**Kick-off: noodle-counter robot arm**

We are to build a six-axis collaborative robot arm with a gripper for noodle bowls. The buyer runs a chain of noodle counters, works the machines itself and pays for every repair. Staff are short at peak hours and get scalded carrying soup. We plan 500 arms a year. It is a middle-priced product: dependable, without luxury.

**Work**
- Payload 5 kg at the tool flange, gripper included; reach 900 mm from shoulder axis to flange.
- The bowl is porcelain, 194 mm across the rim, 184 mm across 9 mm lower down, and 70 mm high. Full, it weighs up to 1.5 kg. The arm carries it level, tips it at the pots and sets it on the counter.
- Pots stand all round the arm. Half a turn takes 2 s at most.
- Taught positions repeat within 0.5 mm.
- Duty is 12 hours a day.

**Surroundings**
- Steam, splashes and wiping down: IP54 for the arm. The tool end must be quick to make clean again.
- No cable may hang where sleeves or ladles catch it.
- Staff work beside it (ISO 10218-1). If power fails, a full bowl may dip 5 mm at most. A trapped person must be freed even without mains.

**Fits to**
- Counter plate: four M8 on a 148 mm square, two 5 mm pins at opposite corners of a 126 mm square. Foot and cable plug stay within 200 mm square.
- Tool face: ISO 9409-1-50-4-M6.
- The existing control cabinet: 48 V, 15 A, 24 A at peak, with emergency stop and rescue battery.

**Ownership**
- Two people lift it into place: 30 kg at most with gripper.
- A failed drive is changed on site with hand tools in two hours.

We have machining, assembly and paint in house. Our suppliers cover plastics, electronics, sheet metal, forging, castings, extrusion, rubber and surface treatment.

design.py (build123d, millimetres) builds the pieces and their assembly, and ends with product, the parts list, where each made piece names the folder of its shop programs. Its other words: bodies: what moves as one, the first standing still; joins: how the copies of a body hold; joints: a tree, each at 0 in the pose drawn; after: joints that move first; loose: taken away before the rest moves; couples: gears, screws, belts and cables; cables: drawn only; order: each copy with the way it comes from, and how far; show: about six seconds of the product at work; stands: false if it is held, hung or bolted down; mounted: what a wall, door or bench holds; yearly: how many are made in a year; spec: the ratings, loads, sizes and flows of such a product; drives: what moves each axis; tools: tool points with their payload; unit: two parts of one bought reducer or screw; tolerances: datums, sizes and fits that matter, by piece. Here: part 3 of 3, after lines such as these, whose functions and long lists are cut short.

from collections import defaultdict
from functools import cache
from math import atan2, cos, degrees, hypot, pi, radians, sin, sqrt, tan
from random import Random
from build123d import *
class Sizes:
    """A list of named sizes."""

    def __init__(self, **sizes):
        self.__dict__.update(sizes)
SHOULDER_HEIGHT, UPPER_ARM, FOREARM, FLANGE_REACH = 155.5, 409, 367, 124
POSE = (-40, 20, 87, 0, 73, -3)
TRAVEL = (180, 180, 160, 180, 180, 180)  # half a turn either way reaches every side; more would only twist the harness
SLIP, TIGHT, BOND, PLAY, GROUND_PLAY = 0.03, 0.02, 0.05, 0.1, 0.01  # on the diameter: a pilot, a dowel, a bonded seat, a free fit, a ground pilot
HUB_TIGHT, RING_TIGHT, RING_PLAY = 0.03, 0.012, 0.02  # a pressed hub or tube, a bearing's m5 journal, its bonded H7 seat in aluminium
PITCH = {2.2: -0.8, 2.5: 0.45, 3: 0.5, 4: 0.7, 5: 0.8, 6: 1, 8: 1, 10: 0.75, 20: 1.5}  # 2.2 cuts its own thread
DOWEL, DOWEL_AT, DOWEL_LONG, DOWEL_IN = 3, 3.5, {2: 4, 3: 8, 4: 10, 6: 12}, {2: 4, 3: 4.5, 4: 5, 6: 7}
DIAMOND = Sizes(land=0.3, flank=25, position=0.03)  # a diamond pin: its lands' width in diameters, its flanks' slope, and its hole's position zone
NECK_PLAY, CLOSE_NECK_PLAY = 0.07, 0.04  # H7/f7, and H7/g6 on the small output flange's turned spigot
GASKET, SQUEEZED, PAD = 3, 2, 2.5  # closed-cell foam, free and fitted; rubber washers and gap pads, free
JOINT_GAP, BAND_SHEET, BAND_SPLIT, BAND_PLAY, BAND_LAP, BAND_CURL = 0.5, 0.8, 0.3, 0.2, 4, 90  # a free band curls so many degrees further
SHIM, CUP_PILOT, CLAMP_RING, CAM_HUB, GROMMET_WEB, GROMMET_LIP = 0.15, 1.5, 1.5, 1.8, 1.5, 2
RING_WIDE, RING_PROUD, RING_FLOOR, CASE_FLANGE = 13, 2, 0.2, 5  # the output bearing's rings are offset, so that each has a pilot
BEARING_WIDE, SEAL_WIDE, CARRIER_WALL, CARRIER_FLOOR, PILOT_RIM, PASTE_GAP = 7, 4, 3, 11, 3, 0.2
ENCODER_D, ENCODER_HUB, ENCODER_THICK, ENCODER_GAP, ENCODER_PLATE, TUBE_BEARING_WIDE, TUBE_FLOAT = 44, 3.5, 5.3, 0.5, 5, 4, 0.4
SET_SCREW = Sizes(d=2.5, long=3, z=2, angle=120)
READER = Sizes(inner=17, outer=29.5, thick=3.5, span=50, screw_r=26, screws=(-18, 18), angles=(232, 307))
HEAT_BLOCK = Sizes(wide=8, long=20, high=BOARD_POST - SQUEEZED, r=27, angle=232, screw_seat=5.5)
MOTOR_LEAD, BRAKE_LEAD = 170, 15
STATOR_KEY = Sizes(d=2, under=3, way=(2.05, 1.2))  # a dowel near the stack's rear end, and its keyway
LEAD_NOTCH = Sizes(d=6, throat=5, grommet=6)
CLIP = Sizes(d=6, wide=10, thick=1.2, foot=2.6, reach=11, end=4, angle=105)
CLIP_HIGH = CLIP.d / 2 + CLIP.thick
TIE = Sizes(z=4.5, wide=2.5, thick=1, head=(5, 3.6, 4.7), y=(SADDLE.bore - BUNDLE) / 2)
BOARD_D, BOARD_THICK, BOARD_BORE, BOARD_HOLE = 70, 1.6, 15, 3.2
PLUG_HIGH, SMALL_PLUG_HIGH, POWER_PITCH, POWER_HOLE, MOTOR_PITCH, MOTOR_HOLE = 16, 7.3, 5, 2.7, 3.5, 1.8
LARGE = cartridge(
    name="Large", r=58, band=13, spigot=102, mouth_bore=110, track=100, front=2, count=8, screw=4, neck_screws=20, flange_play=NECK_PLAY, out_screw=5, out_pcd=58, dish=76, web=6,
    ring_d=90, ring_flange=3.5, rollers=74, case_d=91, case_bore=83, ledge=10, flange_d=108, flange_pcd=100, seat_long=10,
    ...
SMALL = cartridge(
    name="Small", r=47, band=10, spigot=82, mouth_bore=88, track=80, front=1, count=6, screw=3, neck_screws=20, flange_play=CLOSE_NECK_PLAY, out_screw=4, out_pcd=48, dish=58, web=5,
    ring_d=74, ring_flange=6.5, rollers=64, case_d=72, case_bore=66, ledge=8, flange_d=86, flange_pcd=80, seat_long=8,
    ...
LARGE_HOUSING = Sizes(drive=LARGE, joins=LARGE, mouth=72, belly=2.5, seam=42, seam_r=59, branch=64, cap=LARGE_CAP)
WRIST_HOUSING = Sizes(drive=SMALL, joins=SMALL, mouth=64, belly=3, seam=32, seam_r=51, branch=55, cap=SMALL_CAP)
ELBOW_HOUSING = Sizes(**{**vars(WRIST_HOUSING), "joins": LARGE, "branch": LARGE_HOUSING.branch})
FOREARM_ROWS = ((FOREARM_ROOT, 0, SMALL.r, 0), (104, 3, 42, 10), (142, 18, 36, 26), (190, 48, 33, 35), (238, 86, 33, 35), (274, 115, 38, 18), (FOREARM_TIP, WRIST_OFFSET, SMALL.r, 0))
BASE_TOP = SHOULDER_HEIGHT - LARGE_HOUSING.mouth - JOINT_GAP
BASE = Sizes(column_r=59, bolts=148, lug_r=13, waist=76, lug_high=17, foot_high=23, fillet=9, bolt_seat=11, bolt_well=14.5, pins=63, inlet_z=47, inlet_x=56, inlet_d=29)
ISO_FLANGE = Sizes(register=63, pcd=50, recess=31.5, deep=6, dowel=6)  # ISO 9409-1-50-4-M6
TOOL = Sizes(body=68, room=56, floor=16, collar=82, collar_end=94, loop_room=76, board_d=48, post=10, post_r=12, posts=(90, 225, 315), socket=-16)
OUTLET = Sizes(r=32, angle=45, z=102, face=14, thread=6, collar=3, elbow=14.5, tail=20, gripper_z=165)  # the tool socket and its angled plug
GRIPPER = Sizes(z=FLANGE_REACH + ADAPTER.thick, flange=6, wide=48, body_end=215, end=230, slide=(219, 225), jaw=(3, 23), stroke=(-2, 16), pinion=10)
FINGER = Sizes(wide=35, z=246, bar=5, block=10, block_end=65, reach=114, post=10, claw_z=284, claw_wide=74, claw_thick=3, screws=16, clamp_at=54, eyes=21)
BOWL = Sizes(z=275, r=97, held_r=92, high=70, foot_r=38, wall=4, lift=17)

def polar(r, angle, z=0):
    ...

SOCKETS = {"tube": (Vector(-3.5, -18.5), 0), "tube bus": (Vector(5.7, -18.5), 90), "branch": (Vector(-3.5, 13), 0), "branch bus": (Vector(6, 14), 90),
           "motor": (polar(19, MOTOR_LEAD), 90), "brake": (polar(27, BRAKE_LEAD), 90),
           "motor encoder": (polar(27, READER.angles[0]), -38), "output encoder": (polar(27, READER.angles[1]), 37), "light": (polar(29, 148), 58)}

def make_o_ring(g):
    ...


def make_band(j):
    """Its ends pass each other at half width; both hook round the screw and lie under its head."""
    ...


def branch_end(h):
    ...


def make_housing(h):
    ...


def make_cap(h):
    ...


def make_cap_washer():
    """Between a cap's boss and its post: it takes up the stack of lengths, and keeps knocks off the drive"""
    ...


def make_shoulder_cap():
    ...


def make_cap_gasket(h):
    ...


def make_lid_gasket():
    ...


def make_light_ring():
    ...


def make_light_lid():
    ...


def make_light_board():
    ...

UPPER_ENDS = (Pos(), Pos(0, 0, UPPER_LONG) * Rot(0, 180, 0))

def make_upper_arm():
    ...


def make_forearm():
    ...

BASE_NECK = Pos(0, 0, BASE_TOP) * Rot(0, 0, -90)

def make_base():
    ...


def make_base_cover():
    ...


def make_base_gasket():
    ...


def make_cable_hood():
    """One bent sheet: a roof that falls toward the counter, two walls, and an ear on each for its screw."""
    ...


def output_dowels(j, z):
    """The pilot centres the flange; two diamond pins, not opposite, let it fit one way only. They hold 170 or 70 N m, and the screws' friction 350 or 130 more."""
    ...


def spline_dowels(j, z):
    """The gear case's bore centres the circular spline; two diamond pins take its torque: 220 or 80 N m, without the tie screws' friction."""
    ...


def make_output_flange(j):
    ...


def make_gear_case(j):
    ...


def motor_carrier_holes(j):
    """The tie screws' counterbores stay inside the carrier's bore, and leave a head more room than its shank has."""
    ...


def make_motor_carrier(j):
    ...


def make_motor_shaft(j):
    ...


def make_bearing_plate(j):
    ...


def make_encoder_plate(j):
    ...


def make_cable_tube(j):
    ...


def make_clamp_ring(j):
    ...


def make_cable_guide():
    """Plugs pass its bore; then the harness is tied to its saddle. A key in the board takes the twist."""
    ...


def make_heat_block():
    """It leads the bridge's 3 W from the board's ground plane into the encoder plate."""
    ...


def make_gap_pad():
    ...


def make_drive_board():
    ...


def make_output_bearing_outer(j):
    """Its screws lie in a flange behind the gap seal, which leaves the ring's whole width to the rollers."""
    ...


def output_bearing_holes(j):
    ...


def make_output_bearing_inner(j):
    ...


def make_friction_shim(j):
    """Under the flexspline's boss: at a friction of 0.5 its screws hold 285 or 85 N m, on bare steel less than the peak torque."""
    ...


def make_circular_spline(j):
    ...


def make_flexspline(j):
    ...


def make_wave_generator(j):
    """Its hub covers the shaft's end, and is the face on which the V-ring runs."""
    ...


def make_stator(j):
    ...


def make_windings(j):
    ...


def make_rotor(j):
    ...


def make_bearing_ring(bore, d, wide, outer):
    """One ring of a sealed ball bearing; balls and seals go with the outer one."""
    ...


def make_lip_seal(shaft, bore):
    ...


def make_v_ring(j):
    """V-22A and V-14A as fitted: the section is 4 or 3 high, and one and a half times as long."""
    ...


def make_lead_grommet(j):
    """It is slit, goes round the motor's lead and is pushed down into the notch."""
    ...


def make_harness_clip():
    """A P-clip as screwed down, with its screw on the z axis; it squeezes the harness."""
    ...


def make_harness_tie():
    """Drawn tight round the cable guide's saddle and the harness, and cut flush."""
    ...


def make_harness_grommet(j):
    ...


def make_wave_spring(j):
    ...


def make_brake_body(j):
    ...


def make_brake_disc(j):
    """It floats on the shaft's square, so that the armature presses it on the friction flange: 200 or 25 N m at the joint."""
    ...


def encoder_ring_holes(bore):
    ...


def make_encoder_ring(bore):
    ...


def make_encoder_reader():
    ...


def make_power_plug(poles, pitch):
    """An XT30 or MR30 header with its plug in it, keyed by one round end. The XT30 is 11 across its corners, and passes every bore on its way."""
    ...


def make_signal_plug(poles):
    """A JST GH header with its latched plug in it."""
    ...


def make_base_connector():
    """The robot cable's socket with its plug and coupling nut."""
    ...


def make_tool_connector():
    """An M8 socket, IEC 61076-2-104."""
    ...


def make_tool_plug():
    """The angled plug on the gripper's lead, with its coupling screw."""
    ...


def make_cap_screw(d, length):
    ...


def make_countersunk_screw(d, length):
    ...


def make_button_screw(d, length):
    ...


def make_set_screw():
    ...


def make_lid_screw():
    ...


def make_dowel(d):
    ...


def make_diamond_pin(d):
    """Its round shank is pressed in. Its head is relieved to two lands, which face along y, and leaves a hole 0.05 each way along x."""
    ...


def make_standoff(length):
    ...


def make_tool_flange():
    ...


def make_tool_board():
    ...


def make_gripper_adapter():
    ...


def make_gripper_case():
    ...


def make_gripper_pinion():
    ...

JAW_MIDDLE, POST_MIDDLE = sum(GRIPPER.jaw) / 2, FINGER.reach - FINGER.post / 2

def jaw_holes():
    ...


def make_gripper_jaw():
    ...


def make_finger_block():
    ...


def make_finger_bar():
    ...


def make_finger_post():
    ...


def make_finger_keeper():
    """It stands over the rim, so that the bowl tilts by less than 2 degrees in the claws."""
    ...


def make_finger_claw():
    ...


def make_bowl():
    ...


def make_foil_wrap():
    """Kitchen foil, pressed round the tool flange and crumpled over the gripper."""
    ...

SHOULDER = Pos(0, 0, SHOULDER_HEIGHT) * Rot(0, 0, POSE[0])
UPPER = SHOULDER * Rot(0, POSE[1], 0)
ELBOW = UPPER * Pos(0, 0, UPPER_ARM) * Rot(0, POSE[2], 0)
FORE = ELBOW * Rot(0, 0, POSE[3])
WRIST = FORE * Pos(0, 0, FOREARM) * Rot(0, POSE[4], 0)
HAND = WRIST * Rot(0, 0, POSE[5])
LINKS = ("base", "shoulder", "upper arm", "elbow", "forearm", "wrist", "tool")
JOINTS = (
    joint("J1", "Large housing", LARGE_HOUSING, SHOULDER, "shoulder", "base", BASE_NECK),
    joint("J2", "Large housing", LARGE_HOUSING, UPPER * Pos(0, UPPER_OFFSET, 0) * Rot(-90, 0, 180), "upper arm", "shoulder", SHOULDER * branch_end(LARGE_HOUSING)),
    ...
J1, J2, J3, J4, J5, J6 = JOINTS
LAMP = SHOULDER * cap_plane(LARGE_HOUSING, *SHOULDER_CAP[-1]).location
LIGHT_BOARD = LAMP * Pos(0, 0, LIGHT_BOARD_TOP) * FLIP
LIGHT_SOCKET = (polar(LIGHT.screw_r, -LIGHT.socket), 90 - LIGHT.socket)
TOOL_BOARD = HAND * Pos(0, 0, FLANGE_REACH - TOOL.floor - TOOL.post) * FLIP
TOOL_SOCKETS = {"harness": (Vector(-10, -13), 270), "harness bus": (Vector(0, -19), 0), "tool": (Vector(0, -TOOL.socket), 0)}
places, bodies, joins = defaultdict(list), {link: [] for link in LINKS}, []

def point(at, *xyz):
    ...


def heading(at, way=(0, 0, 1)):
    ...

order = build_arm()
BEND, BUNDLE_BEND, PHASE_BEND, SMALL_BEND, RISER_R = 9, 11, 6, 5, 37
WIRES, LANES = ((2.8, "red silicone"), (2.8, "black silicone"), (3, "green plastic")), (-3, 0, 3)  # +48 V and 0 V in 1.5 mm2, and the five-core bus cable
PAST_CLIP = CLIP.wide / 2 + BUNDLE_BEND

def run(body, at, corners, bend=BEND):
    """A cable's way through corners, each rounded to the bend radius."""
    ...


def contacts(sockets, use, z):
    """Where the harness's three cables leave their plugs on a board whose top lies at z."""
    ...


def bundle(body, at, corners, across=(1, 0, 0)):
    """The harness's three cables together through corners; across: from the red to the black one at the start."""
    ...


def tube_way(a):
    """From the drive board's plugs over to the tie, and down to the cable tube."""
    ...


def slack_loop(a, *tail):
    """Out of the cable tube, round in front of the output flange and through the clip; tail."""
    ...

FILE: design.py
def into_housing(a, behind):
    """The slack loop of an axis, and its way up beside the motor of the housing in whose branch it stands."""
    z = behind.j.carrier_d / 2 + CLIP_HIGH - behind.h.branch - a.j.band
    return slack_loop(a, (0, -PAST_CLIP, z), (0, -PAST_CLIP - BUNDLE_BEND, z))


def branch_way(a):
    """From the drive board's plugs side by side over its edge."""
    j, y, top = a.j, SOCKETS["branch"][0].Y + 2 * BEND, a.j.board_top + PLUG_HIGH
    beside, edge = (j.encoder_plate_d / 2 + 2.5, j.encoder_z + ENCODER_PLATE) if j is LARGE else (RISER_R, j.board_top + 1)
    corners = [(-3, y, top + BEND), (-3, y, top - 3), (0, beside, edge), (0, beside + 0.5, edge - 5)]
    return [run(a.link, a.mouth, [plug, (plug.X, plug.Y, top + BEND), *[(x + lane, y, z) for x, y, z in corners]]) for lane, plug in zip(LANES, contacts(SOCKETS, "branch", j.board_top))]


def into_arm(a):
    """Through the clip on the motor carrier and out through the branch."""
    x, y, z = point(motor_carrier_holes(a.j)["clip"].places[0], -CLIP.reach, 0, CLIP_HIGH)
    return bundle(a.link, a.mouth, [(x, y, z + CLIP.wide / 2), (x, y, z - PAST_CLIP), (x, a.h.branch, z - PAST_CLIP)])


def tool_way():
    """The last slack loop, and from its clip each cable over into its plug on the tool board."""
    way = slack_loop(J6)
    for cable, plug in zip(way, contacts(TOOL_SOCKETS, "harness", BOARD_THICK)):
        start = Vector(point(TOOL_BOARD.inverse(), *cable[-1][1]))
        over = start.Z if start.Z - plug.Z > BEND else plug.Z + 1.6 * BEND
        cable += run("tool", TOOL_BOARD, [start, start - Vector(0, BEND + 1), (plug.X, plug.Y, over), plug])[1:]
    return way


def backward(way):
    return [[[body, spot, [-v for v in ahead]] for body, spot, ahead in cable[::-1]] for cable in way]


def twist(before, after):
    """Half-way between two ways, the cables have gone half of their turn round each other."""
    ends, starts = [Vector(cable[-1][1]) for cable in before], [Vector(cable[0][1]) for cable in after]
    end, start, leaving, arriving = sum(ends, Vector()) / 3, sum(starts, Vector()) / 3, Vector(before[0][-1][2]), Vector(after[0][0][2])
    long = (start - end).length
    middle, along = (end + start) / 2 + (leaving - arriving) * long / 8, ((start - end) * 6 - (leaving + arriving) * long).normalized()
    spots = []
    for first, last in zip(ends, starts):
        first, last = first - end, last - start
        out = first + last if (first + last).length > 0.5 else along.cross(first)
        spots.append([[before[0][-1][0], list(middle + out.normalized() * (first.length + last.length) / 2), list(along)]])
    return spots


def harness(*ways):
    stretches = [ways[0], *[stretch for before, after in zip(ways, ways[1:]) for stretch in (twist(before, after), after)]]
    return [{"d": d, "finish": finish, "through": [spot for stretch in stretches for spot in stretch[k]]} for k, (d, finish) in enumerate(WIRES)]


def lead(a, d, finish, angle, corners, bend, shift=(0, 0, 0)):
    """A cable in one plane through the joint's axis, by (radius, z) corners."""
    return {"d": d, "finish": finish, "through": run(a.link, a.mouth * Rot(0, 0, angle) * Pos(shift), [(r, 0, z) for r, z in corners], bend)}


def leads(a):
    j = a.j
    high, low, brake, outside = j.board_top + PLUG_HIGH, j.board_top + SMALL_PLUG_HIGH, j.brake_z + j.brake_long - 3, j.encoder_plate_d / 2 + 3
    above = j.encoder_z + ENCODER_PLATE
    over = [(RISER_R, low + SMALL_BEND), (RISER_R - 2 * SMALL_BEND, low + SMALL_BEND), (RISER_R - 2 * SMALL_BEND, low)]

    def rise(z, top):
        return [(outside, z), (outside, above + 4), (RISER_R, top - 3)] if outside > RISER_R else [(RISER_R, z)]

    plug = SOCKETS["motor"][0].length
    motor = [(j.lead_r, j.plate_z - 1), (j.lead_r, j.brake_z + 3), *rise(j.encoder_z - 3, high), *([] if j is LARGE else [(RISER_R, low)]),
             (plug + 2.2 * PHASE_BEND, high + PHASE_BEND), (plug, high + PHASE_BEND), (plug, high)]
    phases = (("orange", (-0.3, -0.5, 0)), ("yellow", (-0.3, 0.5, 0)), ("blue", (0.57, 0, -0.7)))
    under, upper = j.encoder_z - READER.thick / 2, above + READER.thick / 2
    return [*[lead(a, j.wire, f"{colour} plastic", MOTOR_LEAD, motor, PHASE_BEND, Vector(shift) * j.wire) for colour, shift in phases],
            lead(a, 1.6, "red plastic", BRAKE_LEAD, [(j.brake_d / 2, brake), *rise(brake, low), *over], SMALL_BEND),
            lead(a, 1.6, "grey plastic", READER.angles[0], [(READER.outer, under), *rise(under, low), *over], SMALL_BEND),
            lead(a, 1.6, "grey plastic", READER.angles[1], [(READER.outer, upper), (RISER_R, upper), *over], SMALL_BEND)]


def all_cables():
    inlet, plug = BASE.inlet_z, BOARD_THICK + SMALL_PLUG_HIGH
    base = slack_loop(J1, *[(0, y, inlet - BASE_TOP - JOINT_GAP) for y in (-PAST_CLIP, BASE.inlet_x - 9)])
    root = slack_loop(J4, (SMALL.loop_r, -PAST_CLIP, SMALL.loop_z - BUNDLE_BEND))
    forearm = bundle("forearm", FORE, [(0, y, z) for z, y, _, _ in FOREARM_ROWS[2:-1]])
    y, edge, under = -TOOL.socket, 2 * SMALL_BEND - TOOL.socket, FLANGE_REACH - TOOL.floor - TOOL.post - OUTLET.z
    to_connector = [(0, y, plug), (0, y, plug + SMALL_BEND), (0, edge, plug + SMALL_BEND), (0, edge, under), (0, 0, under), polar(OUTLET.r - OUTLET.thread, -OUTLET.angle, under)]
    elbow, case = OUTLET.r + OUTLET.elbow, GRIPPER.wide / 2 / cos(radians(OUTLET.angle))
    to_gripper = [polar(r, OUTLET.angle, z) for r, z in ((elbow, OUTLET.z + OUTLET.tail), (elbow, OUTLET.gripper_z), (case, OUTLET.gripper_z))]
    light = [[["shoulder", point(J1.mouth, SOCKETS["light"][0] + Vector(x, 0, LARGE.board_top + SMALL_PLUG_HIGH)), [0, 0, 1]],
              ["shoulder", point(LIGHT_BOARD, LIGHT_SOCKET[0] + Vector(x, 0, plug)), heading(LAMP)]] for x in (-0.6, 0.6)]
    supply = [(BASE.inlet_x + 33, 0, inlet), (106, 0, inlet), (138, -4, 14), (146, -6, 6)]
    return [{"d": 10, "finish": "black rubber", "through": run("base", Pos(), supply, 32)},
            *harness(tube_way(J1), base), *harness(tube_way(J2), into_housing(J2, J1), backward(branch_way(J1))),
            *harness(branch_way(J2), into_arm(J2), backward(into_arm(J3)), backward(branch_way(J3))), *harness(tube_way(J3), into_housing(J3, J4), backward(branch_way(J4))),
            *harness(tube_way(J4), root, forearm, backward(into_arm(J5)), backward(branch_way(J5))), *harness(tube_way(J5), into_housing(J5, J6), backward(branch_way(J6))),
            *harness(tube_way(J6), tool_way()), *[cable for a in JOINTS for cable in leads(a)],
            {"d": 1, "finish": "red plastic", "through": light[0]}, {"d": 1, "finish": "black plastic", "through": light[1]},
            {"d": 1.6, "finish": "grey plastic", "through": run("tool", TOOL_BOARD, to_connector, SMALL_BEND)},
            {"d": 4, "finish": "black plastic", "through": run("tool", HAND, to_gripper, 12)}]


# ================================================================ Parts list
BLUE, PALE = "#465878", "#d5dade"
CASTING, BAR, STAINLESS = "aluminium A356", "aluminium 6061-T6", "stainless steel 304"


def made(name, material, finish, folder=None, **more):
    return {name: {"folder": (folder or name).lower().replace(" ", "_"), "material": material, "finish": finish, **more}}


def bought(name, unit, material, finish, grams, **more):
    return {name: {"bought": unit, "material": material, "finish": finish, "grams": grams, **more}}


def thread(d, start, end, male=False):
    return {"male": male, "d": d, "pitch": PITCH[d], "from": start, "to": end}


def threads(sets):
    return [thread(h.thread[0], point(at, 0, 0, 0), point(at, 0, 0, -h.thread[1])) for h in sets for at in h.places]


def cartridge_pieces(j, gear, motor, brake, spring, rating, grams):
    size, steel = j.name, ("bearing steel", "ground steel")
    rollers = f"sealed flanged crossed roller bearing {j.tube_seat} x {j.flange_d - 1} x {RING_WIDE + RING_PROUD}, roller circle {j.rollers}, {rating}"
    balls = f"sealed ball bearing {j.journal} x {j.bearing_d} x {BEARING_WIDE}" + (", clearance C3" if j is LARGE else "")
    small_balls = f"sealed ball bearing {j.tube_journal} x {j.tube_bearing} x {TUBE_BEARING_WIDE}"
    return {**made(f"{size} output flange", "aluminium 7075-T6", "hard anodised aluminium"), **made(f"{size} gear case", BAR, "aluminium"), **made(f"{size} motor carrier", BAR, "aluminium"),
            **made(f"{size} bearing plate", BAR, "aluminium"), **made(f"{size} encoder plate", BAR, "aluminium"), **made(f"{size} cable tube", BAR, "aluminium"),
            **made(f"{size} motor shaft", "alloy steel 42CrMo4", "bright steel"), **made(f"{size} cap", "PC-ABS", f"{BLUE} plastic"), **made(f"{size} cap gasket", "foam", "#7886a2 rubber"),
            **made(f"{size} silver band", "PC", f"{PALE} paint", f"{size} band", flexible=True), **made(f"{size} blue band", "PC", f"{BLUE} paint", f"{size} band", flexible=True),
            **made(f"{size} clamp ring", STAINLESS, "stainless steel"),
            **bought(f"{size} friction shim", f"diamond-coated friction shim {j.boss_d} x {SHIM}, {j.count + j.boss_pins} holes on {j.boss_pcd}", "spring steel", "nickel", grams.shim),
            **bought(f"{size} output bearing outer ring", rollers, *steel, grams.outer),
            **bought(f"{size} output bearing inner ring", rollers, *steel, grams.inner, threads=threads(output_bearing_holes(j))),
            **bought(f"{size} circular spline", gear, "cast iron", "grey steel", grams.spline), **bought(f"{size} flexspline", gear, "alloy steel", "bright steel", grams.cup),
            **bought(f"{size} wave generator", gear, *steel, grams.cam), **bought(f"{size} stator", motor, "laminated silicon steel", "steel", grams.stator),
            **bought(f"{size} windings", motor, "copper, potted", "copper", grams.coils), **bought(f"{size} rotor", motor, "steel ring with neodymium magnets", "nickel", grams.rotor),
            **bought(f"{size} shaft bearing outer ring", balls, *steel, grams.balls), **bought(f"{size} shaft bearing inner ring", balls, *steel, 0.6 * grams.balls),
            **bought(f"{size} tube bearing outer ring", small_balls, *steel, 0.25 * grams.balls), **bought(f"{size} tube bearing inner ring", small_balls, *steel, 0.12 * grams.balls),
            **bought(f"{size} wave spring", spring, "spring steel", "bright steel", grams.spring, flexible=True),
            **bought(f"{size} brake body", brake, "mild steel S235", "zinc steel", grams.brake), **bought(f"{size} brake disc", brake, "steel hub with linings", "black linings", grams.disc),
            **bought(f"{size} motor encoder ring", f"magnetic encoder ring {ENCODER_D} with hub, bore {j.tail_d}", "stainless steel 430", "blackened steel", 22, threads=threads(encoder_ring_holes(j.tail_d))),
            **bought(f"{size} output encoder ring", f"magnetic encoder ring {ENCODER_D} with hub, bore {j.ring_seat}", "stainless steel 430", "blackened steel", 23, threads=threads(encoder_ring_holes(j.ring_seat))),
            **bought(f"{size} shaft seal", f"shaft seal {j.journal} x {j.seal_d} x {SEAL_WIDE}", "rubber NBR", "black rubber", 2),
            **bought(f"{size} gap seal", f"shaft seal {j.track} x {j.mouth_bore} x {SEAL_WIDE}, light greased lip without a spring", "rubber NBR", "black rubber", grams.seal),
            **bought(f"{size} V-ring", f"V-ring seal V-{j.tube_d if j is LARGE else 14}A", "rubber NBR", "black rubber", 1),
            **bought(f"{size} lead grommet", f"split sleeve grommet for a {LEAD_NOTCH.d} mm hole and a {j.lead_bore} mm cable", "silicone", "black rubber", 0.15),
            **bought(f"{size} harness grommet", f"rubber grommet for a {j.grommet.hole} mm hole, {j.grommet.hole} x {j.grommet.bore}, {GROMMET_WEB} mm panel",
                     "rubber", "black rubber", grams.grommet, flexible=True),
            f"{size} neck seal": {"bought": f"ORING {j.seal_bore - 2 * j.neck_gland.cord:g}x{j.neck_gland.cord}"}}


GRIPPER_UNIT = "electric parallel gripper with rack and pinion, self-locking gear motor, 24 V 0.8 A, 140 N, stroke 36"
CAP_SCREWS = ((2.5, 8), (3, 6), (3, 8), (3, 10), (3, 12), (3, 16), (3, 20), (3, 30), (3, 35), (4, 12), (4, 16), (4, 25), (5, 12), (6, 12))
pieces = {
    **made("Base", CASTING, f"{PALE} paint"), **made("Base cover", "aluminium 5052-H32", "aluminium"), **made("Cable hood", STAINLESS, "stainless steel"), **made("Base gasket", "foam", "black rubber"), **made("Lid gasket", "foam", "white rubber"),
    **made("Large housing", CASTING, f"{BLUE} paint"), **made("Elbow housing", CASTING, f"{BLUE} paint"), **made("Wrist housing", CASTING, f"{BLUE} paint"),
    **made("Upper arm", CASTING, f"{BLUE} paint"), **made("Forearm", CASTING, f"{BLUE} paint"),
    **made("Shoulder cap", "PC-ABS", f"{BLUE} plastic"), **made("Light ring", "PC", "white plastic"), **made("Light lid", "PC-ABS", "#7088b0 plastic"), **made("Cable guide", "TPE", "black rubber"),
    **made("Drive board", "FR4", "green"), **made("Light board", "FR4", "green"), **made("Tool board", "FR4", "green"),
    **made("Tool flange", BAR, "aluminium"), **made("Gripper adapter", BAR, "aluminium"), **made("Finger block", BAR, "aluminium"), **made("Finger bar", BAR, "aluminium"),
    **made("Finger post", BAR, "aluminium"), **made("Finger keeper", BAR, "aluminium"), **made("Heat block", BAR, "aluminium"), **made("Finger claw", "aluminium 5052-H32", "aluminium"),

    **cartridge_pieces(LARGE, "strain wave reducer, high-torque cup set 25 with hollow cam, 100 to 1, 140 N m average, 204 N m peak", "frameless torque motor 85 x 18, bore 51, 1.9 N m, 48 V, 3000 rpm",
                       "slim spring-applied brake 2 N m, 12 V 8.4 W, floating disc, 70 x 16.5", "wave spring washer for bearing 6004, 41.6 x 35 x 0.5, 75 N", "C0 24.3 kN, tilting moment 300 N m",
                       Sizes(outer=255, inner=380, spline=190, cup=84, cam=132, stator=227, coils=169, rotor=156, balls=15, brake=290, disc=30, spring=1.5, shim=1, grommet=1.9, seal=6)),
    **cartridge_pieces(SMALL, "strain wave reducer, cup set 17 with hollow cam, 50 to 1, 16 N m", "frameless torque motor 60 x 10, bore 33, 0.5 N m, 48 V, 4000 rpm",
                       "slim spring-applied brake 0.5 N m, 12 V 6 W, floating disc, 46 x 11.5", "wave spring washer for bearing 6201, 31.6 x 26.4 x 0.4, 50 N", "C0 20.9 kN, tilting moment 220 N m",
                       Sizes(outer=154, inner=302, spline=75, cup=30, cam=45, stator=68, coils=70, rotor=54, balls=11, brake=85, disc=12, spring=0.7, shim=0.5, grommet=1.2, seal=4)),
    **bought("Encoder reader", "absolute magnetic encoder reader, 19 bit, with non-volatile turn counter, 5 V, SPI", "glass-epoxy board", "green", 4),
    **bought("Gap pad", f"self-adhesive thermal gap pad {HEAT_BLOCK.long} x {HEAT_BLOCK.wide} x {PAD}, 6 W/mK", "silicone", "grey rubber", 1),
    **bought("Cap washer", f"self-adhesive rubber washer 3.2 x 7 x {PAD}", "rubber EPDM", "black rubber", 0.1),
    **bought("Harness clip", f"nylon P-clip {CLIP.d} mm, {CLIP.wide} wide, M3, black", "PA6", "black plastic", 0.6, flexible=True),
    **bought("Harness tie", f"cable tie {TIE.wide} x 100, nylon, 80 N", "PA66", "black plastic", 0.2, flexible=True),
    **bought("Power plug", "XT30 keyed header and plug, 2 poles, 15 A, 30 A peak", "PA66", "yellow plastic", 2),
    **bought("Motor plug", "MR30 keyed header and plug, 3 poles, 15 A, 30 A peak", "PA66", "yellow plastic", 2.8),
    **bought("Bus plug", "JST GH header and latched plug, 5 poles", "PA66", "white plastic", 0.35),
    **bought("Six-pole plug", "JST GH header and latched plug, 6 poles", "PA66", "white plastic", 0.4),
    **bought("Seven-pole plug", "JST GH header and latched plug, 7 poles", "PA66", "white plastic", 0.45),
    **bought("Three-pole plug", "JST GH header and latched plug, 3 poles", "PA66", "white plastic", 0.25),
    **bought("Two-pole plug", "JST GH header and latched plug, 2 poles", "PA66", "white plastic", 0.2),
    **bought("Base connector", "hybrid circular connector M23 with plug, 48 V 28 A, earthed shell, panel thread M20 x 1.5", "brass, nickel plated", "nickel", 90, threads=[thread(20, [0, 0, 0], [0, 0, -9], True)]),
    **bought("Tool connector", "circular connector M8, socket, 8 pins, 30 V, panel thread M10 x 0.75", "brass, nickel plated", "nickel", 5,
             threads=[thread(10, [0, 0, 0], [0, 0, -OUTLET.thread], True), thread(8, [0, 0, OUTLET.collar], [0, 0, OUTLET.collar - 6])]),
    **bought("Tool plug", "circular connector M8, angled plug, 8 pins, 30 V", "PA66 and brass", "black plastic", 6, threads=[thread(8, [0, 0, OUTLET.collar], [0, 0, OUTLET.collar - 5], True)]),
    **bought("Gripper case", GRIPPER_UNIT, "aluminium", "dark grey paint", 620), **bought("Gripper pinion", GRIPPER_UNIT, "steel", "steel", 15),
    **bought("Gripper jaw", GRIPPER_UNIT, "aluminium", "aluminium", 40, threads=threads(jaw_holes())),
    **bought("Foil wrap", "aluminium catering foil, from the roll", "aluminium foil", "chrome", 12, flexible=True),
    **bought("Bowl", "porcelain noodle bowl 194 x 70", "porcelain", "white paint", 420, prop=True),
    **{f"Standoff M3x{n}": {"bought": f"brass spacer bolt M3, {n} long, with 6 mm stud and 5.5 hexagon", "material": "brass", "finish": "brass", "grams": 0.22 * n,
                            "threads": [thread(3, [0, 0, -0.75], [0, 0, -6], True), thread(3, [0, 0, n], [0, 0, n - 6.5])]} for n in (10, 12, 18)},
    **{f"Screw M{d}x{n}": {"bought": f"ISO4762 M{d}x{n}"} for d, n in CAP_SCREWS},
    **{f"Countersunk screw M{d}x{n}": {"bought": f"ISO10642 M{d}x{n}"} for d, n in ((3, 8), (4, 12))},
    **bought("Cap screw", "socket cap screw M3 x 8, self-sealing under its head", STAINLESS, "blackened steel", 0.8, threads=[thread(3, [0, 0, 0], [0, 0, -8], True)]),
    **bought("Lid screw", "pan-head tapping screw 2.2 x 9.5, self-sealing under its head", STAINLESS, "blackened steel", 0.3, threads=[thread(2.2, [0, 0, 0], [0, 0, -9.5], True)]),
    "Band screw": {"bought": "ISO7380 M2.5x5", "material": STAINLESS, "finish": "blackened steel"},
    **{f"{use} screw": {"bought": size, "material": STAINLESS, "finish": "stainless steel"}
       for use, size in (("Cover", "ISO7380 M3x8"), ("Finger", "ISO4762 M3x12"), ("Post", "ISO10642 M3x12"), ("Keeper", "ISO10642 M3x16"), ("Jaw", "ISO10642 M4x16"))},
    **bought("Set screw", f"socket set screw M{SET_SCREW.d} x {SET_SCREW.long} with nylon tip", STAINLESS, "stainless steel", 0.08, threads=[thread(SET_SCREW.d, [0, 0, 0], [0, 0, -SET_SCREW.long], True)]),
    **bought("Diamond pin 3x8", f"diamond dowel pin 3 x 8, shank m6, head {3 - SLIP:g}, hardened and ground", "tool steel O1", "ground steel", 0.37),
    **bought("Diamond pin 4x10", f"diamond dowel pin 4 x 10, shank m6, head {4 - SLIP:g}, hardened and ground", "tool steel O1", "ground steel", 0.8),
    **{f"Dowel {d}x{DOWEL_LONG[d]}": {"bought": f"ISO2338 {d}x{DOWEL_LONG[d]}"} for d in (STATOR_KEY.d, DOWEL, ISO_FLANGE.dowel)}}


def pin_holes(pilot, spots, *more):
    """The holes for a pair of diamond pins are reamed in one set-up, which is zeroed on the seat face and the pilot's bore."""
    z = spots[0].position.Z
    return {"general": "ISO 2768-mK", "datums": [[0, pilot / 2 - 1, z], [0, 0, z + 0.6]],
            "features": [{"at": [spot.position.X, spot.position.Y, z - 2], "size": "H7", "position": DIAMOND.position, "ra": 0.8} for spot in spots] + list(more)}


def fit(at, d, z, size):
    """The band of a round face."""
    return {"at": list((at * Pos(0, d / 2, z)).position), "size": size}


def neck_fit(at, play=0):
    """A large neck's bore or, with its play, the spigot. Both are cut to the middle of their bands, and so have the play of H7/f7."""
    return fit(at, LARGE.spigot - play, -LARGE.pilot / 2, "js7" if play else "JS7")


tolerances = {**{f"{j.name} gear case": pin_holes(j.spline_d, spline_dowels(j, j.spline_z)) for j in (LARGE, SMALL)},
              "Large output flange": pin_holes(LARGE.rollers - 1, output_dowels(LARGE, LARGE.front), neck_fit(Pos(0, 0, -JOINT_GAP), LARGE.flange_play)),
              "Small output flange": pin_holes(SMALL.rollers - 1, output_dowels(SMALL, SMALL.front)),
              "Base": {"features": [neck_fit(BASE_NECK)]},
              "Large housing": {"features": [neck_fit(branch_end(LARGE_HOUSING))]},
              "Elbow housing": {"features": [neck_fit(branch_end(ELBOW_HOUSING))]},
              "Upper arm": {"features": [neck_fit(end, NECK_PLAY) for end in UPPER_ENDS]},
              # The front journal, drawn at the middle of m5, holds the cam's thrust.
              "Large motor shaft": {"features": [fit(Pos(), LARGE.journal + RING_TIGHT, LARGE.bearing_z + BEARING_WIDE / 2, "js5")]}}


def copies(name, piece):
    return [at * piece for at in places[name]]


if __name__ == "__main__":
    assembly = Compound(children=[
        *copies("Base", make_base()),  # Base
        *copies("Base cover", make_base_cover()),  # Base cover
        *copies("Base gasket", make_base_gasket()),  # Base gasket
        *copies("Base connector", make_base_connector()),  # Base connector
        *copies("Cable hood", make_cable_hood()),  # Cable hood
        *copies("Large housing", make_housing(LARGE_HOUSING)),  # Large housing
        *copies("Elbow housing", make_housing(ELBOW_HOUSING)),  # Elbow housing
        *copies("Wrist housing", make_housing(WRIST_HOUSING)),  # Wrist housing
        *copies("Upper arm", make_upper_arm()),  # Upper arm
        *copies("Forearm", make_forearm()),  # Forearm
        *copies("Shoulder cap", make_shoulder_cap()),  # Shoulder cap
        *copies("Large cap", make_cap(LARGE_HOUSING)),  # Large cap
        *copies("Small cap", make_cap(WRIST_HOUSING)),  # Small cap
        *copies("Cap washer", make_cap_washer()),  # Cap washer
        *copies("Light ring", make_light_ring()),  # Light ring
        *copies("Light lid", make_light_lid()),  # Light lid
        *copies("Lid gasket", make_lid_gasket()),  # Lid gasket
        *copies("Light board", make_light_board()),  # Light board
        *copies("Large silver band", make_band(LARGE)),  # Large silver band
        *copies("Large blue band", make_band(LARGE)),  # Large blue band
        *copies("Large cap gasket", make_cap_gasket(LARGE_HOUSING)),  # Large cap gasket
        *copies("Large output flange", make_output_flange(LARGE)),  # Large output flange
        *copies("Large gear case", make_gear_case(LARGE)),  # Large gear case
        *copies("Large motor carrier", make_motor_carrier(LARGE)),  # Large motor carrier
        *copies("Large motor shaft", make_motor_shaft(LARGE)),  # Large motor shaft
        *copies("Large bearing plate", make_bearing_plate(LARGE)),  # Large bearing plate
        *copies("Large encoder plate", make_encoder_plate(LARGE)),  # Large encoder plate
        *copies("Large cable tube", make_cable_tube(LARGE)),  # Large cable tube
        *copies("Large circular spline", make_circular_spline(LARGE)),  # Large circular spline
        *copies("Large flexspline", make_flexspline(LARGE)),  # Large flexspline
        *copies("Large wave generator", make_wave_generator(LARGE)),  # Large wave generator
        *copies("Large stator", make_stator(LARGE)),  # Large stator
        *copies("Large windings", make_windings(LARGE)),  # Large windings
        *copies("Large rotor", make_rotor(LARGE)),  # Large rotor
        *copies("Large wave spring", make_wave_spring(LARGE)),  # Large wave spring
        *copies("Large shaft seal", make_lip_seal(LARGE.journal, LARGE.seal_d)),  # Large shaft seal
        *copies("Large V-ring", make_v_ring(LARGE)),  # Large V-ring
        *copies("Large gap seal", make_lip_seal(LARGE.track, LARGE.mouth_bore)),  # Large gap seal
        *copies("Large lead grommet", make_lead_grommet(LARGE)),  # Large lead grommet
        *copies("Large neck seal", make_o_ring(LARGE.neck_gland)),  # Large neck seal
        *copies("Large harness grommet", make_harness_grommet(LARGE)),  # Large harness grommet
        *copies("Large friction shim", make_friction_shim(LARGE)),  # Large friction shim
        *copies("Large clamp ring", make_clamp_ring(LARGE)),  # Large clamp ring
        *copies("Large brake body", make_brake_body(LARGE)),  # Large brake body
        *copies("Large brake disc", make_brake_disc(LARGE)),  # Large brake disc
        *copies("Large output bearing outer ring", make_output_bearing_outer(LARGE)),  # Large output bearing outer ring
        *copies("Large shaft bearing outer ring", make_bearing_ring(LARGE.journal, LARGE.bearing_d, BEARING_WIDE, outer=True)),  # Large shaft bearing outer ring
        *copies("Large tube bearing outer ring", make_bearing_ring(LARGE.tube_journal, LARGE.tube_bearing, TUBE_BEARING_WIDE, outer=True)),  # Large tube bearing outer ring
        *copies("Large output bearing inner ring", make_output_bearing_inner(LARGE)),  # Large output bearing inner ring
        *copies("Large shaft bearing inner ring", make_bearing_ring(LARGE.journal, LARGE.bearing_d, BEARING_WIDE, outer=False)),  # Large shaft bearing inner ring
        *copies("Large tube bearing inner ring", make_bearing_ring(LARGE.tube_journal, LARGE.tube_bearing, TUBE_BEARING_WIDE, outer=False)),  # Large tube bearing inner ring
        *copies("Large motor encoder ring", make_encoder_ring(LARGE.tail_d)),  # Large motor encoder ring
        *copies("Large output encoder ring", make_encoder_ring(LARGE.ring_seat)),  # Large output encoder ring
        *copies("Small silver band", make_band(SMALL)),  # Small silver band
        *copies("Small blue band", make_band(SMALL)),  # Small blue band
        *copies("Small cap gasket", make_cap_gasket(WRIST_HOUSING)),  # Small cap gasket
        *copies("Small output flange", make_output_flange(SMALL)),  # Small output flange
        *copies("Small gear case", make_gear_case(SMALL)),  # Small gear case
        *copies("Small motor carrier", make_motor_carrier(SMALL)),  # Small motor carrier
        *copies("Small motor shaft", make_motor_shaft(SMALL)),  # Small motor shaft
        *copies("Small bearing plate", make_bearing_plate(SMALL)),  # Small bearing plate
        *copies("Small encoder plate", make_encoder_plate(SMALL)),  # Small encoder plate
        *copies("Small cable tube", make_cable_tube(SMALL)),  # Small cable tube
        *copies("Small circular spline", make_circular_spline(SMALL)),  # Small circular spline
        *copies("Small flexspline", make_flexspline(SMALL)),  # Small flexspline
        *copies("Small wave generator", make_wave_generator(SMALL)),  # Small wave generator
        *copies("Small stator", make_stator(SMALL)),  # Small stator
        *copies("Small windings", make_windings(SMALL)),  # Small windings
        *copies("Small rotor", make_rotor(SMALL)),  # Small rotor
        *copies("Small wave spring", make_wave_spring(SMALL)),  # Small wave spring
        *copies("Small shaft seal", make_lip_seal(SMALL.journal, SMALL.seal_d)),  # Small shaft seal
        *copies("Small V-ring", make_v_ring(SMALL)),  # Small V-ring
        *copies("Small gap seal", make_lip_seal(SMALL.track, SMALL.mouth_bore)),  # Small gap seal
        *copies("Small lead grommet", make_lead_grommet(SMALL)),  # Small lead grommet
        *copies("Small neck seal", make_o_ring(SMALL.neck_gland)),  # Small neck seal
        *copies("Small harness grommet", make_harness_grommet(SMALL)),  # Small harness grommet
        *copies("Small friction shim", make_friction_shim(SMALL)),  # Small friction shim
        *copies("Small clamp ring", make_clamp_ring(SMALL)),  # Small clamp ring
        *copies("Small brake body", make_brake_body(SMALL)),  # Small brake body
        *copies("Small brake disc", make_brake_disc(SMALL)),  # Small brake disc
        *copies("Small output bearing outer ring", make_output_bearing_outer(SMALL)),  # Small output bearing outer ring
        *copies("Small shaft bearing outer ring", make_bearing_ring(SMALL.journal, SMALL.bearing_d, BEARING_WIDE, outer=True)),  # Small shaft bearing outer ring
        *copies("Small tube bearing outer ring", make_bearing_ring(SMALL.tube_journal, SMALL.tube_bearing, TUBE_BEARING_WIDE, outer=True)),  # Small tube bearing outer ring
        *copies("Small output bearing inner ring", make_output_bearing_inner(SMALL)),  # Small output bearing inner ring
        *copies("Small shaft bearing inner ring", make_bearing_ring(SMALL.journal, SMALL.bearing_d, BEARING_WIDE, outer=False)),  # Small shaft bearing inner ring
        *copies("Small tube bearing inner ring", make_bearing_ring(SMALL.tube_journal, SMALL.tube_bearing, TUBE_BEARING_WIDE, outer=False)),  # Small tube bearing inner ring
        *copies("Small motor encoder ring", make_encoder_ring(SMALL.tail_d)),  # Small motor encoder ring
        *copies("Small output encoder ring", make_encoder_ring(SMALL.ring_seat)),  # Small output encoder ring
        *copies("Heat block", make_heat_block()),  # Heat block
        *copies("Gap pad", make_gap_pad()),  # Gap pad
        *copies("Encoder reader", make_encoder_reader()),  # Encoder reader
        *copies("Drive board", make_drive_board()),  # Drive board
        *copies("Cable guide", make_cable_guide()),  # Cable guide
        *copies("Harness tie", make_harness_tie()),  # Harness tie
        *copies("Harness clip", make_harness_clip()),  # Harness clip
        *copies("Tool flange", make_tool_flange()),  # Tool flange
        *copies("Tool board", make_tool_board()),  # Tool board
        *copies("Tool connector", make_tool_connector()),  # Tool connector
        *copies("Tool plug", make_tool_plug()),  # Tool plug
        *copies("Gripper adapter", make_gripper_adapter()),  # Gripper adapter
        *copies("Gripper case", make_gripper_case()),  # Gripper case
        *copies("Gripper pinion", make_gripper_pinion()),  # Gripper pinion
        *copies("Gripper jaw", make_gripper_jaw()),  # Gripper jaw
        *copies("Finger block", make_finger_block()),  # Finger block
        *copies("Finger bar", make_finger_bar()),  # Finger bar
        *copies("Finger post", make_finger_post()),  # Finger post
        *copies("Finger keeper", make_finger_keeper()),  # Finger keeper
        *copies("Finger claw", make_finger_claw()),  # Finger claw
        *copies("Foil wrap", make_foil_wrap()),  # Foil wrap
        *copies("Bowl", make_bowl()),  # Bowl
        *copies("Lid screw", make_lid_screw()),  # Lid screw
        *copies("Power plug", make_power_plug(2, POWER_PITCH)),  # Power plug
        *copies("Motor plug", make_power_plug(3, MOTOR_PITCH)),  # Motor plug
        *copies("Bus plug", make_signal_plug(5)),  # Bus plug
        *copies("Six-pole plug", make_signal_plug(6)),  # Six-pole plug
        *copies("Seven-pole plug", make_signal_plug(7)),  # Seven-pole plug
        *copies("Three-pole plug", make_signal_plug(3)),  # Three-pole plug
        *copies("Two-pole plug", make_signal_plug(2)),  # Two-pole plug
        *copies("Standoff M3x10", make_standoff(10)),  # Standoff M3x10
        *copies("Standoff M3x12", make_standoff(12)),  # Standoff M3x12
        *copies("Standoff M3x18", make_standoff(18)),  # Standoff M3x18
        *copies("Screw M2.5x8", make_cap_screw(2.5, 8)),  # Screw M2.5x8
        *copies("Screw M3x6", make_cap_screw(3, 6)),  # Screw M3x6
        *copies("Screw M3x8", make_cap_screw(3, 8)),  # Screw M3x8
        *copies("Screw M3x10", make_cap_screw(3, 10)),  # Screw M3x10
        *copies("Screw M3x12", make_cap_screw(3, 12)),  # Screw M3x12
        *copies("Screw M3x16", make_cap_screw(3, 16)),  # Screw M3x16
        *copies("Screw M3x20", make_cap_screw(3, 20)),  # Screw M3x20
        *copies("Screw M3x30", make_cap_screw(3, 30)),  # Screw M3x30
        *copies("Screw M3x35", make_cap_screw(3, 35)),  # Screw M3x35
        *copies("Screw M4x12", make_cap_screw(4, 12)),  # Screw M4x12
        *copies("Screw M4x16", make_cap_screw(4, 16)),  # Screw M4x16
        *copies("Screw M4x25", make_cap_screw(4, 25)),  # Screw M4x25
        *copies("Screw M5x12", make_cap_screw(5, 12)),  # Screw M5x12
        *copies("Screw M6x12", make_cap_screw(6, 12)),  # Screw M6x12
        *copies("Countersunk screw M3x8", make_countersunk_screw(3, 8)),  # Countersunk screw M3x8
        *copies("Countersunk screw M4x12", make_countersunk_screw(4, 12)),  # Countersunk screw M4x12
        *copies("Post screw", make_countersunk_screw(3, 12)),  # Post screw
        *copies("Keeper screw", make_countersunk_screw(3, 16)),  # Keeper screw
        *copies("Jaw screw", make_countersunk_screw(4, 16)),  # Jaw screw
        *copies("Cap screw", make_cap_screw(3, 8)),  # Cap screw
        *copies("Band screw", make_button_screw(2.5, 5)),  # Band screw
        *copies("Cover screw", make_button_screw(3, 8)),  # Cover screw
        *copies("Finger screw", make_cap_screw(3, 12)),  # Finger screw
        *copies("Set screw", make_set_screw()),  # Set screw
        *copies("Dowel 2x4", make_dowel(2)),  # Dowel 2x4
        *copies("Dowel 3x8", make_dowel(3)),  # Dowel 3x8
        *copies("Dowel 6x12", make_dowel(6)),  # Dowel 6x12
        *copies("Diamond pin 3x8", make_diamond_pin(3)),  # Diamond pin 3x8
        *copies("Diamond pin 4x10", make_diamond_pin(4)),  # Diamond pin 4x10
    ])

AXES = [(frame, heading(frame, way)) for frame, way in zip((SHOULDER, UPPER, ELBOW, FORE, WRIST, HAND), ((0, 0, 1), (0, 1, 0), (0, 1, 0), (0, 0, 1), (0, 1, 0), (0, 0, 1)))]

product = {
    "name": "Six-axis collaborative arm with noodle bowl gripper",
    "yearly": 500,
    "pieces": pieces,
    "bodies": bodies,
    "joins": joins,
    "tolerances": tolerances,
    # The axes have no stops: the controller limits them, and keeps the links clear of each other and of the counter.
    # The output encoders count and store their turns; no axis turns unseen, since its brake opens only while its board has power.
    "joints": [
        *[{"name": a.name, "type": "hinge", "on": LINKS[k], "moves": LINKS[k + 1], "at": list(a.mouth.position), "axis": AXES[k][1], "range": [-TRAVEL[k] - POSE[k], TRAVEL[k] - POSE[k]]} for k, a in enumerate(JOINTS)],
        *[{"name": a.rotor, "type": "hinge", "on": a.link, "moves": a.rotor, "at": point(a.mouth, 0, 0, a.j.stack_z), "axis": AXES[k][1]} for k, a in enumerate(JOINTS)],
        {"name": "grip", "type": "slide", "on": "tool", "moves": "near jaw", "at": point(HAND, 0, -JAW_MIDDLE, GRIPPER.slide[0]), "axis": heading(HAND, (0, -1, 0)), "range": list(GRIPPER.stroke)},
        {"name": "far grip", "type": "slide", "on": "tool", "moves": "far jaw", "at": point(HAND, 0, JAW_MIDDLE, GRIPPER.slide[0]), "axis": heading(HAND, (0, 1, 0)), "range": list(GRIPPER.stroke)},
        {"name": "pinion", "type": "hinge", "on": "tool", "moves": "pinion", "at": point(HAND, 0, 0, GRIPPER.slide[0]), "axis": heading(HAND)},
        {"name": "bowl", "type": "slide", "on": "tool", "moves": "bowl", "at": point(HAND, 0, 0, FINGER.claw_z), "axis": heading(HAND), "range": [0, BOWL.lift], "loose": True, "after": {"grip": GRIPPER.stroke[1]}}],
    "couples": [
        *[{"follows": a.rotor, "drive": a.name, "ratio": a.j.ratio if a in (J1, J2) else -a.j.ratio, "between": [a.cam, a.flexspline], "unit": True} for a in JOINTS],
        {"follows": "pinion", "drive": "grip", "ratio": 180 / (pi * GRIPPER.pinion), "between": ["Gripper pinion-1", "Gripper jaw-1"], "unit": True},
        {"follows": "far grip", "drive": "pinion", "ratio": pi * GRIPPER.pinion / 180, "between": ["Gripper jaw-2", "Gripper pinion-1"], "unit": True}],
    # Rated torque: 1.9 N m x 100 x 70% in the large joints; the gear's own 16 N m in the small ones. The peaks are the gears' limits. The gap seals drag by 0.3 and 0.2 N m.
    # The gripper has a self-locking gear in place of a brake
    "drives": [
        *[{"joint": a.name, "by": [a.stator, a.magnets], "rated": a.j.rated, "peak": a.j.peak, "speed": a.j.speed, "brake": True} for a in JOINTS],
        {"joint": "grip", "by": ["Gripper case-1", "Gripper pinion-1"], "rated": 100, "peak": 140, "speed": 50, "brake": True}],
    "tools": [{"on": "Tool flange-1", "at": point(HAND, 0, 0, FLANGE_REACH), "payload_kg": 5}],
    # 48 V, 15 A (24 A peak; 720 and 1150 W): from the controller by the robot cable and base connector, then by the red and black wires and XT30 plugs from board to board, J1 to J6 and the tool board.
    # One large axis at rated torque and full speed takes 600 W, at peak torque 920 W; the controller shares the supply among the axes.
    # The controller's cabinet holds the mains supply, the slow 15 A fuse, the braking resistor and a 24 V rescue battery; each board's converter has a 1 A fuse.
    # CAN bus, two 48 V stop loops and the release line: the green cable beside them. Each section is threaded with its plugs on, the XT30 first, then the bus plug.
    # The emergency stop opens both loops; either takes the supply from every gate driver and brake coil, and from the gripper.
    # The controller's hold-to-run release button feeds the release line: one brake at a time opens while the bridges stay dead; without mains the battery feeds the boards for it.
    # Earth: the robot cable's earth core ends on the connector's shell, which is screwed into the base.
    # 12 V, 1 A: a converter on each drive board, for the brake, the gate drivers and two 5 V step-down converters (0.9 A in all).
    # Each 5 V, and from it 3.3 V, feeds one monitoring channel: a processor with its own encoder, current amplifiers and bus transceiver.
    # Either processor, the watchdog or the 28 A trip stops the bridge and closes the brake; the cabinet opens the stop loops if the two reports differ.
    # Each motor (large 11 A rms, 17 A at peak torque, 1.3 mm2; small 4 A and 7 A, 0.6 mm2): the three-phase bridge on its joint's board, by an MR30 plug and the orange, yellow and blue PTFE wires.
    # Each brake (12 V, 0.7 or 0.5 A): that board's 1 A fuse and three switches in series, by the red two-core lead; a 33 V clamp lets it close in 15 ms.
    # Each motor encoder and output encoder: its own channel's SPI bus, by a grey lead. Status light (12 V, 46 mA): the J1 board's light switch, by its pair of wires.
    # 24 V, 1 A: the tool board's converter and its two stop switches, with two outputs and two inputs, by the grey lead, the socket in the flange's side and the black lead to the gripper.
    "cables": all_cables(),
    "order": order,
    "show": [
        {"move": {"J1": 95, "J2": -14, "J3": -8, "J5": 22, "J6": 95}, "seconds": 1.2},
        {"move": {"J4": 22}, "seconds": 0.5},
        {"move": {"J4": 0}, "seconds": 0.5},
        {"move": {"J1": -25, "J2": 12, "J3": -20, "J5": 8, "J6": -25}, "seconds": 1.5},
        {"move": {"J2": 18, "J3": -13.9, "J5": -4.1}, "seconds": 0.6},
        {"move": {"grip": GRIPPER.stroke[1]}, "seconds": 0.5},
        {"move": {"grip": 0}, "seconds": 0.5},
        {"move": {"J1": 0, "J2": 0, "J3": 0, "J5": 0, "J6": 0}, "seconds": 0.9}],
    "stands": False,
    "mounted": ["Base-1"],
    "spec": {"grams": 25000, "volts": 48, "ip": 54, "mates": [["Tool flange-1", "PCD 50"]]},
}
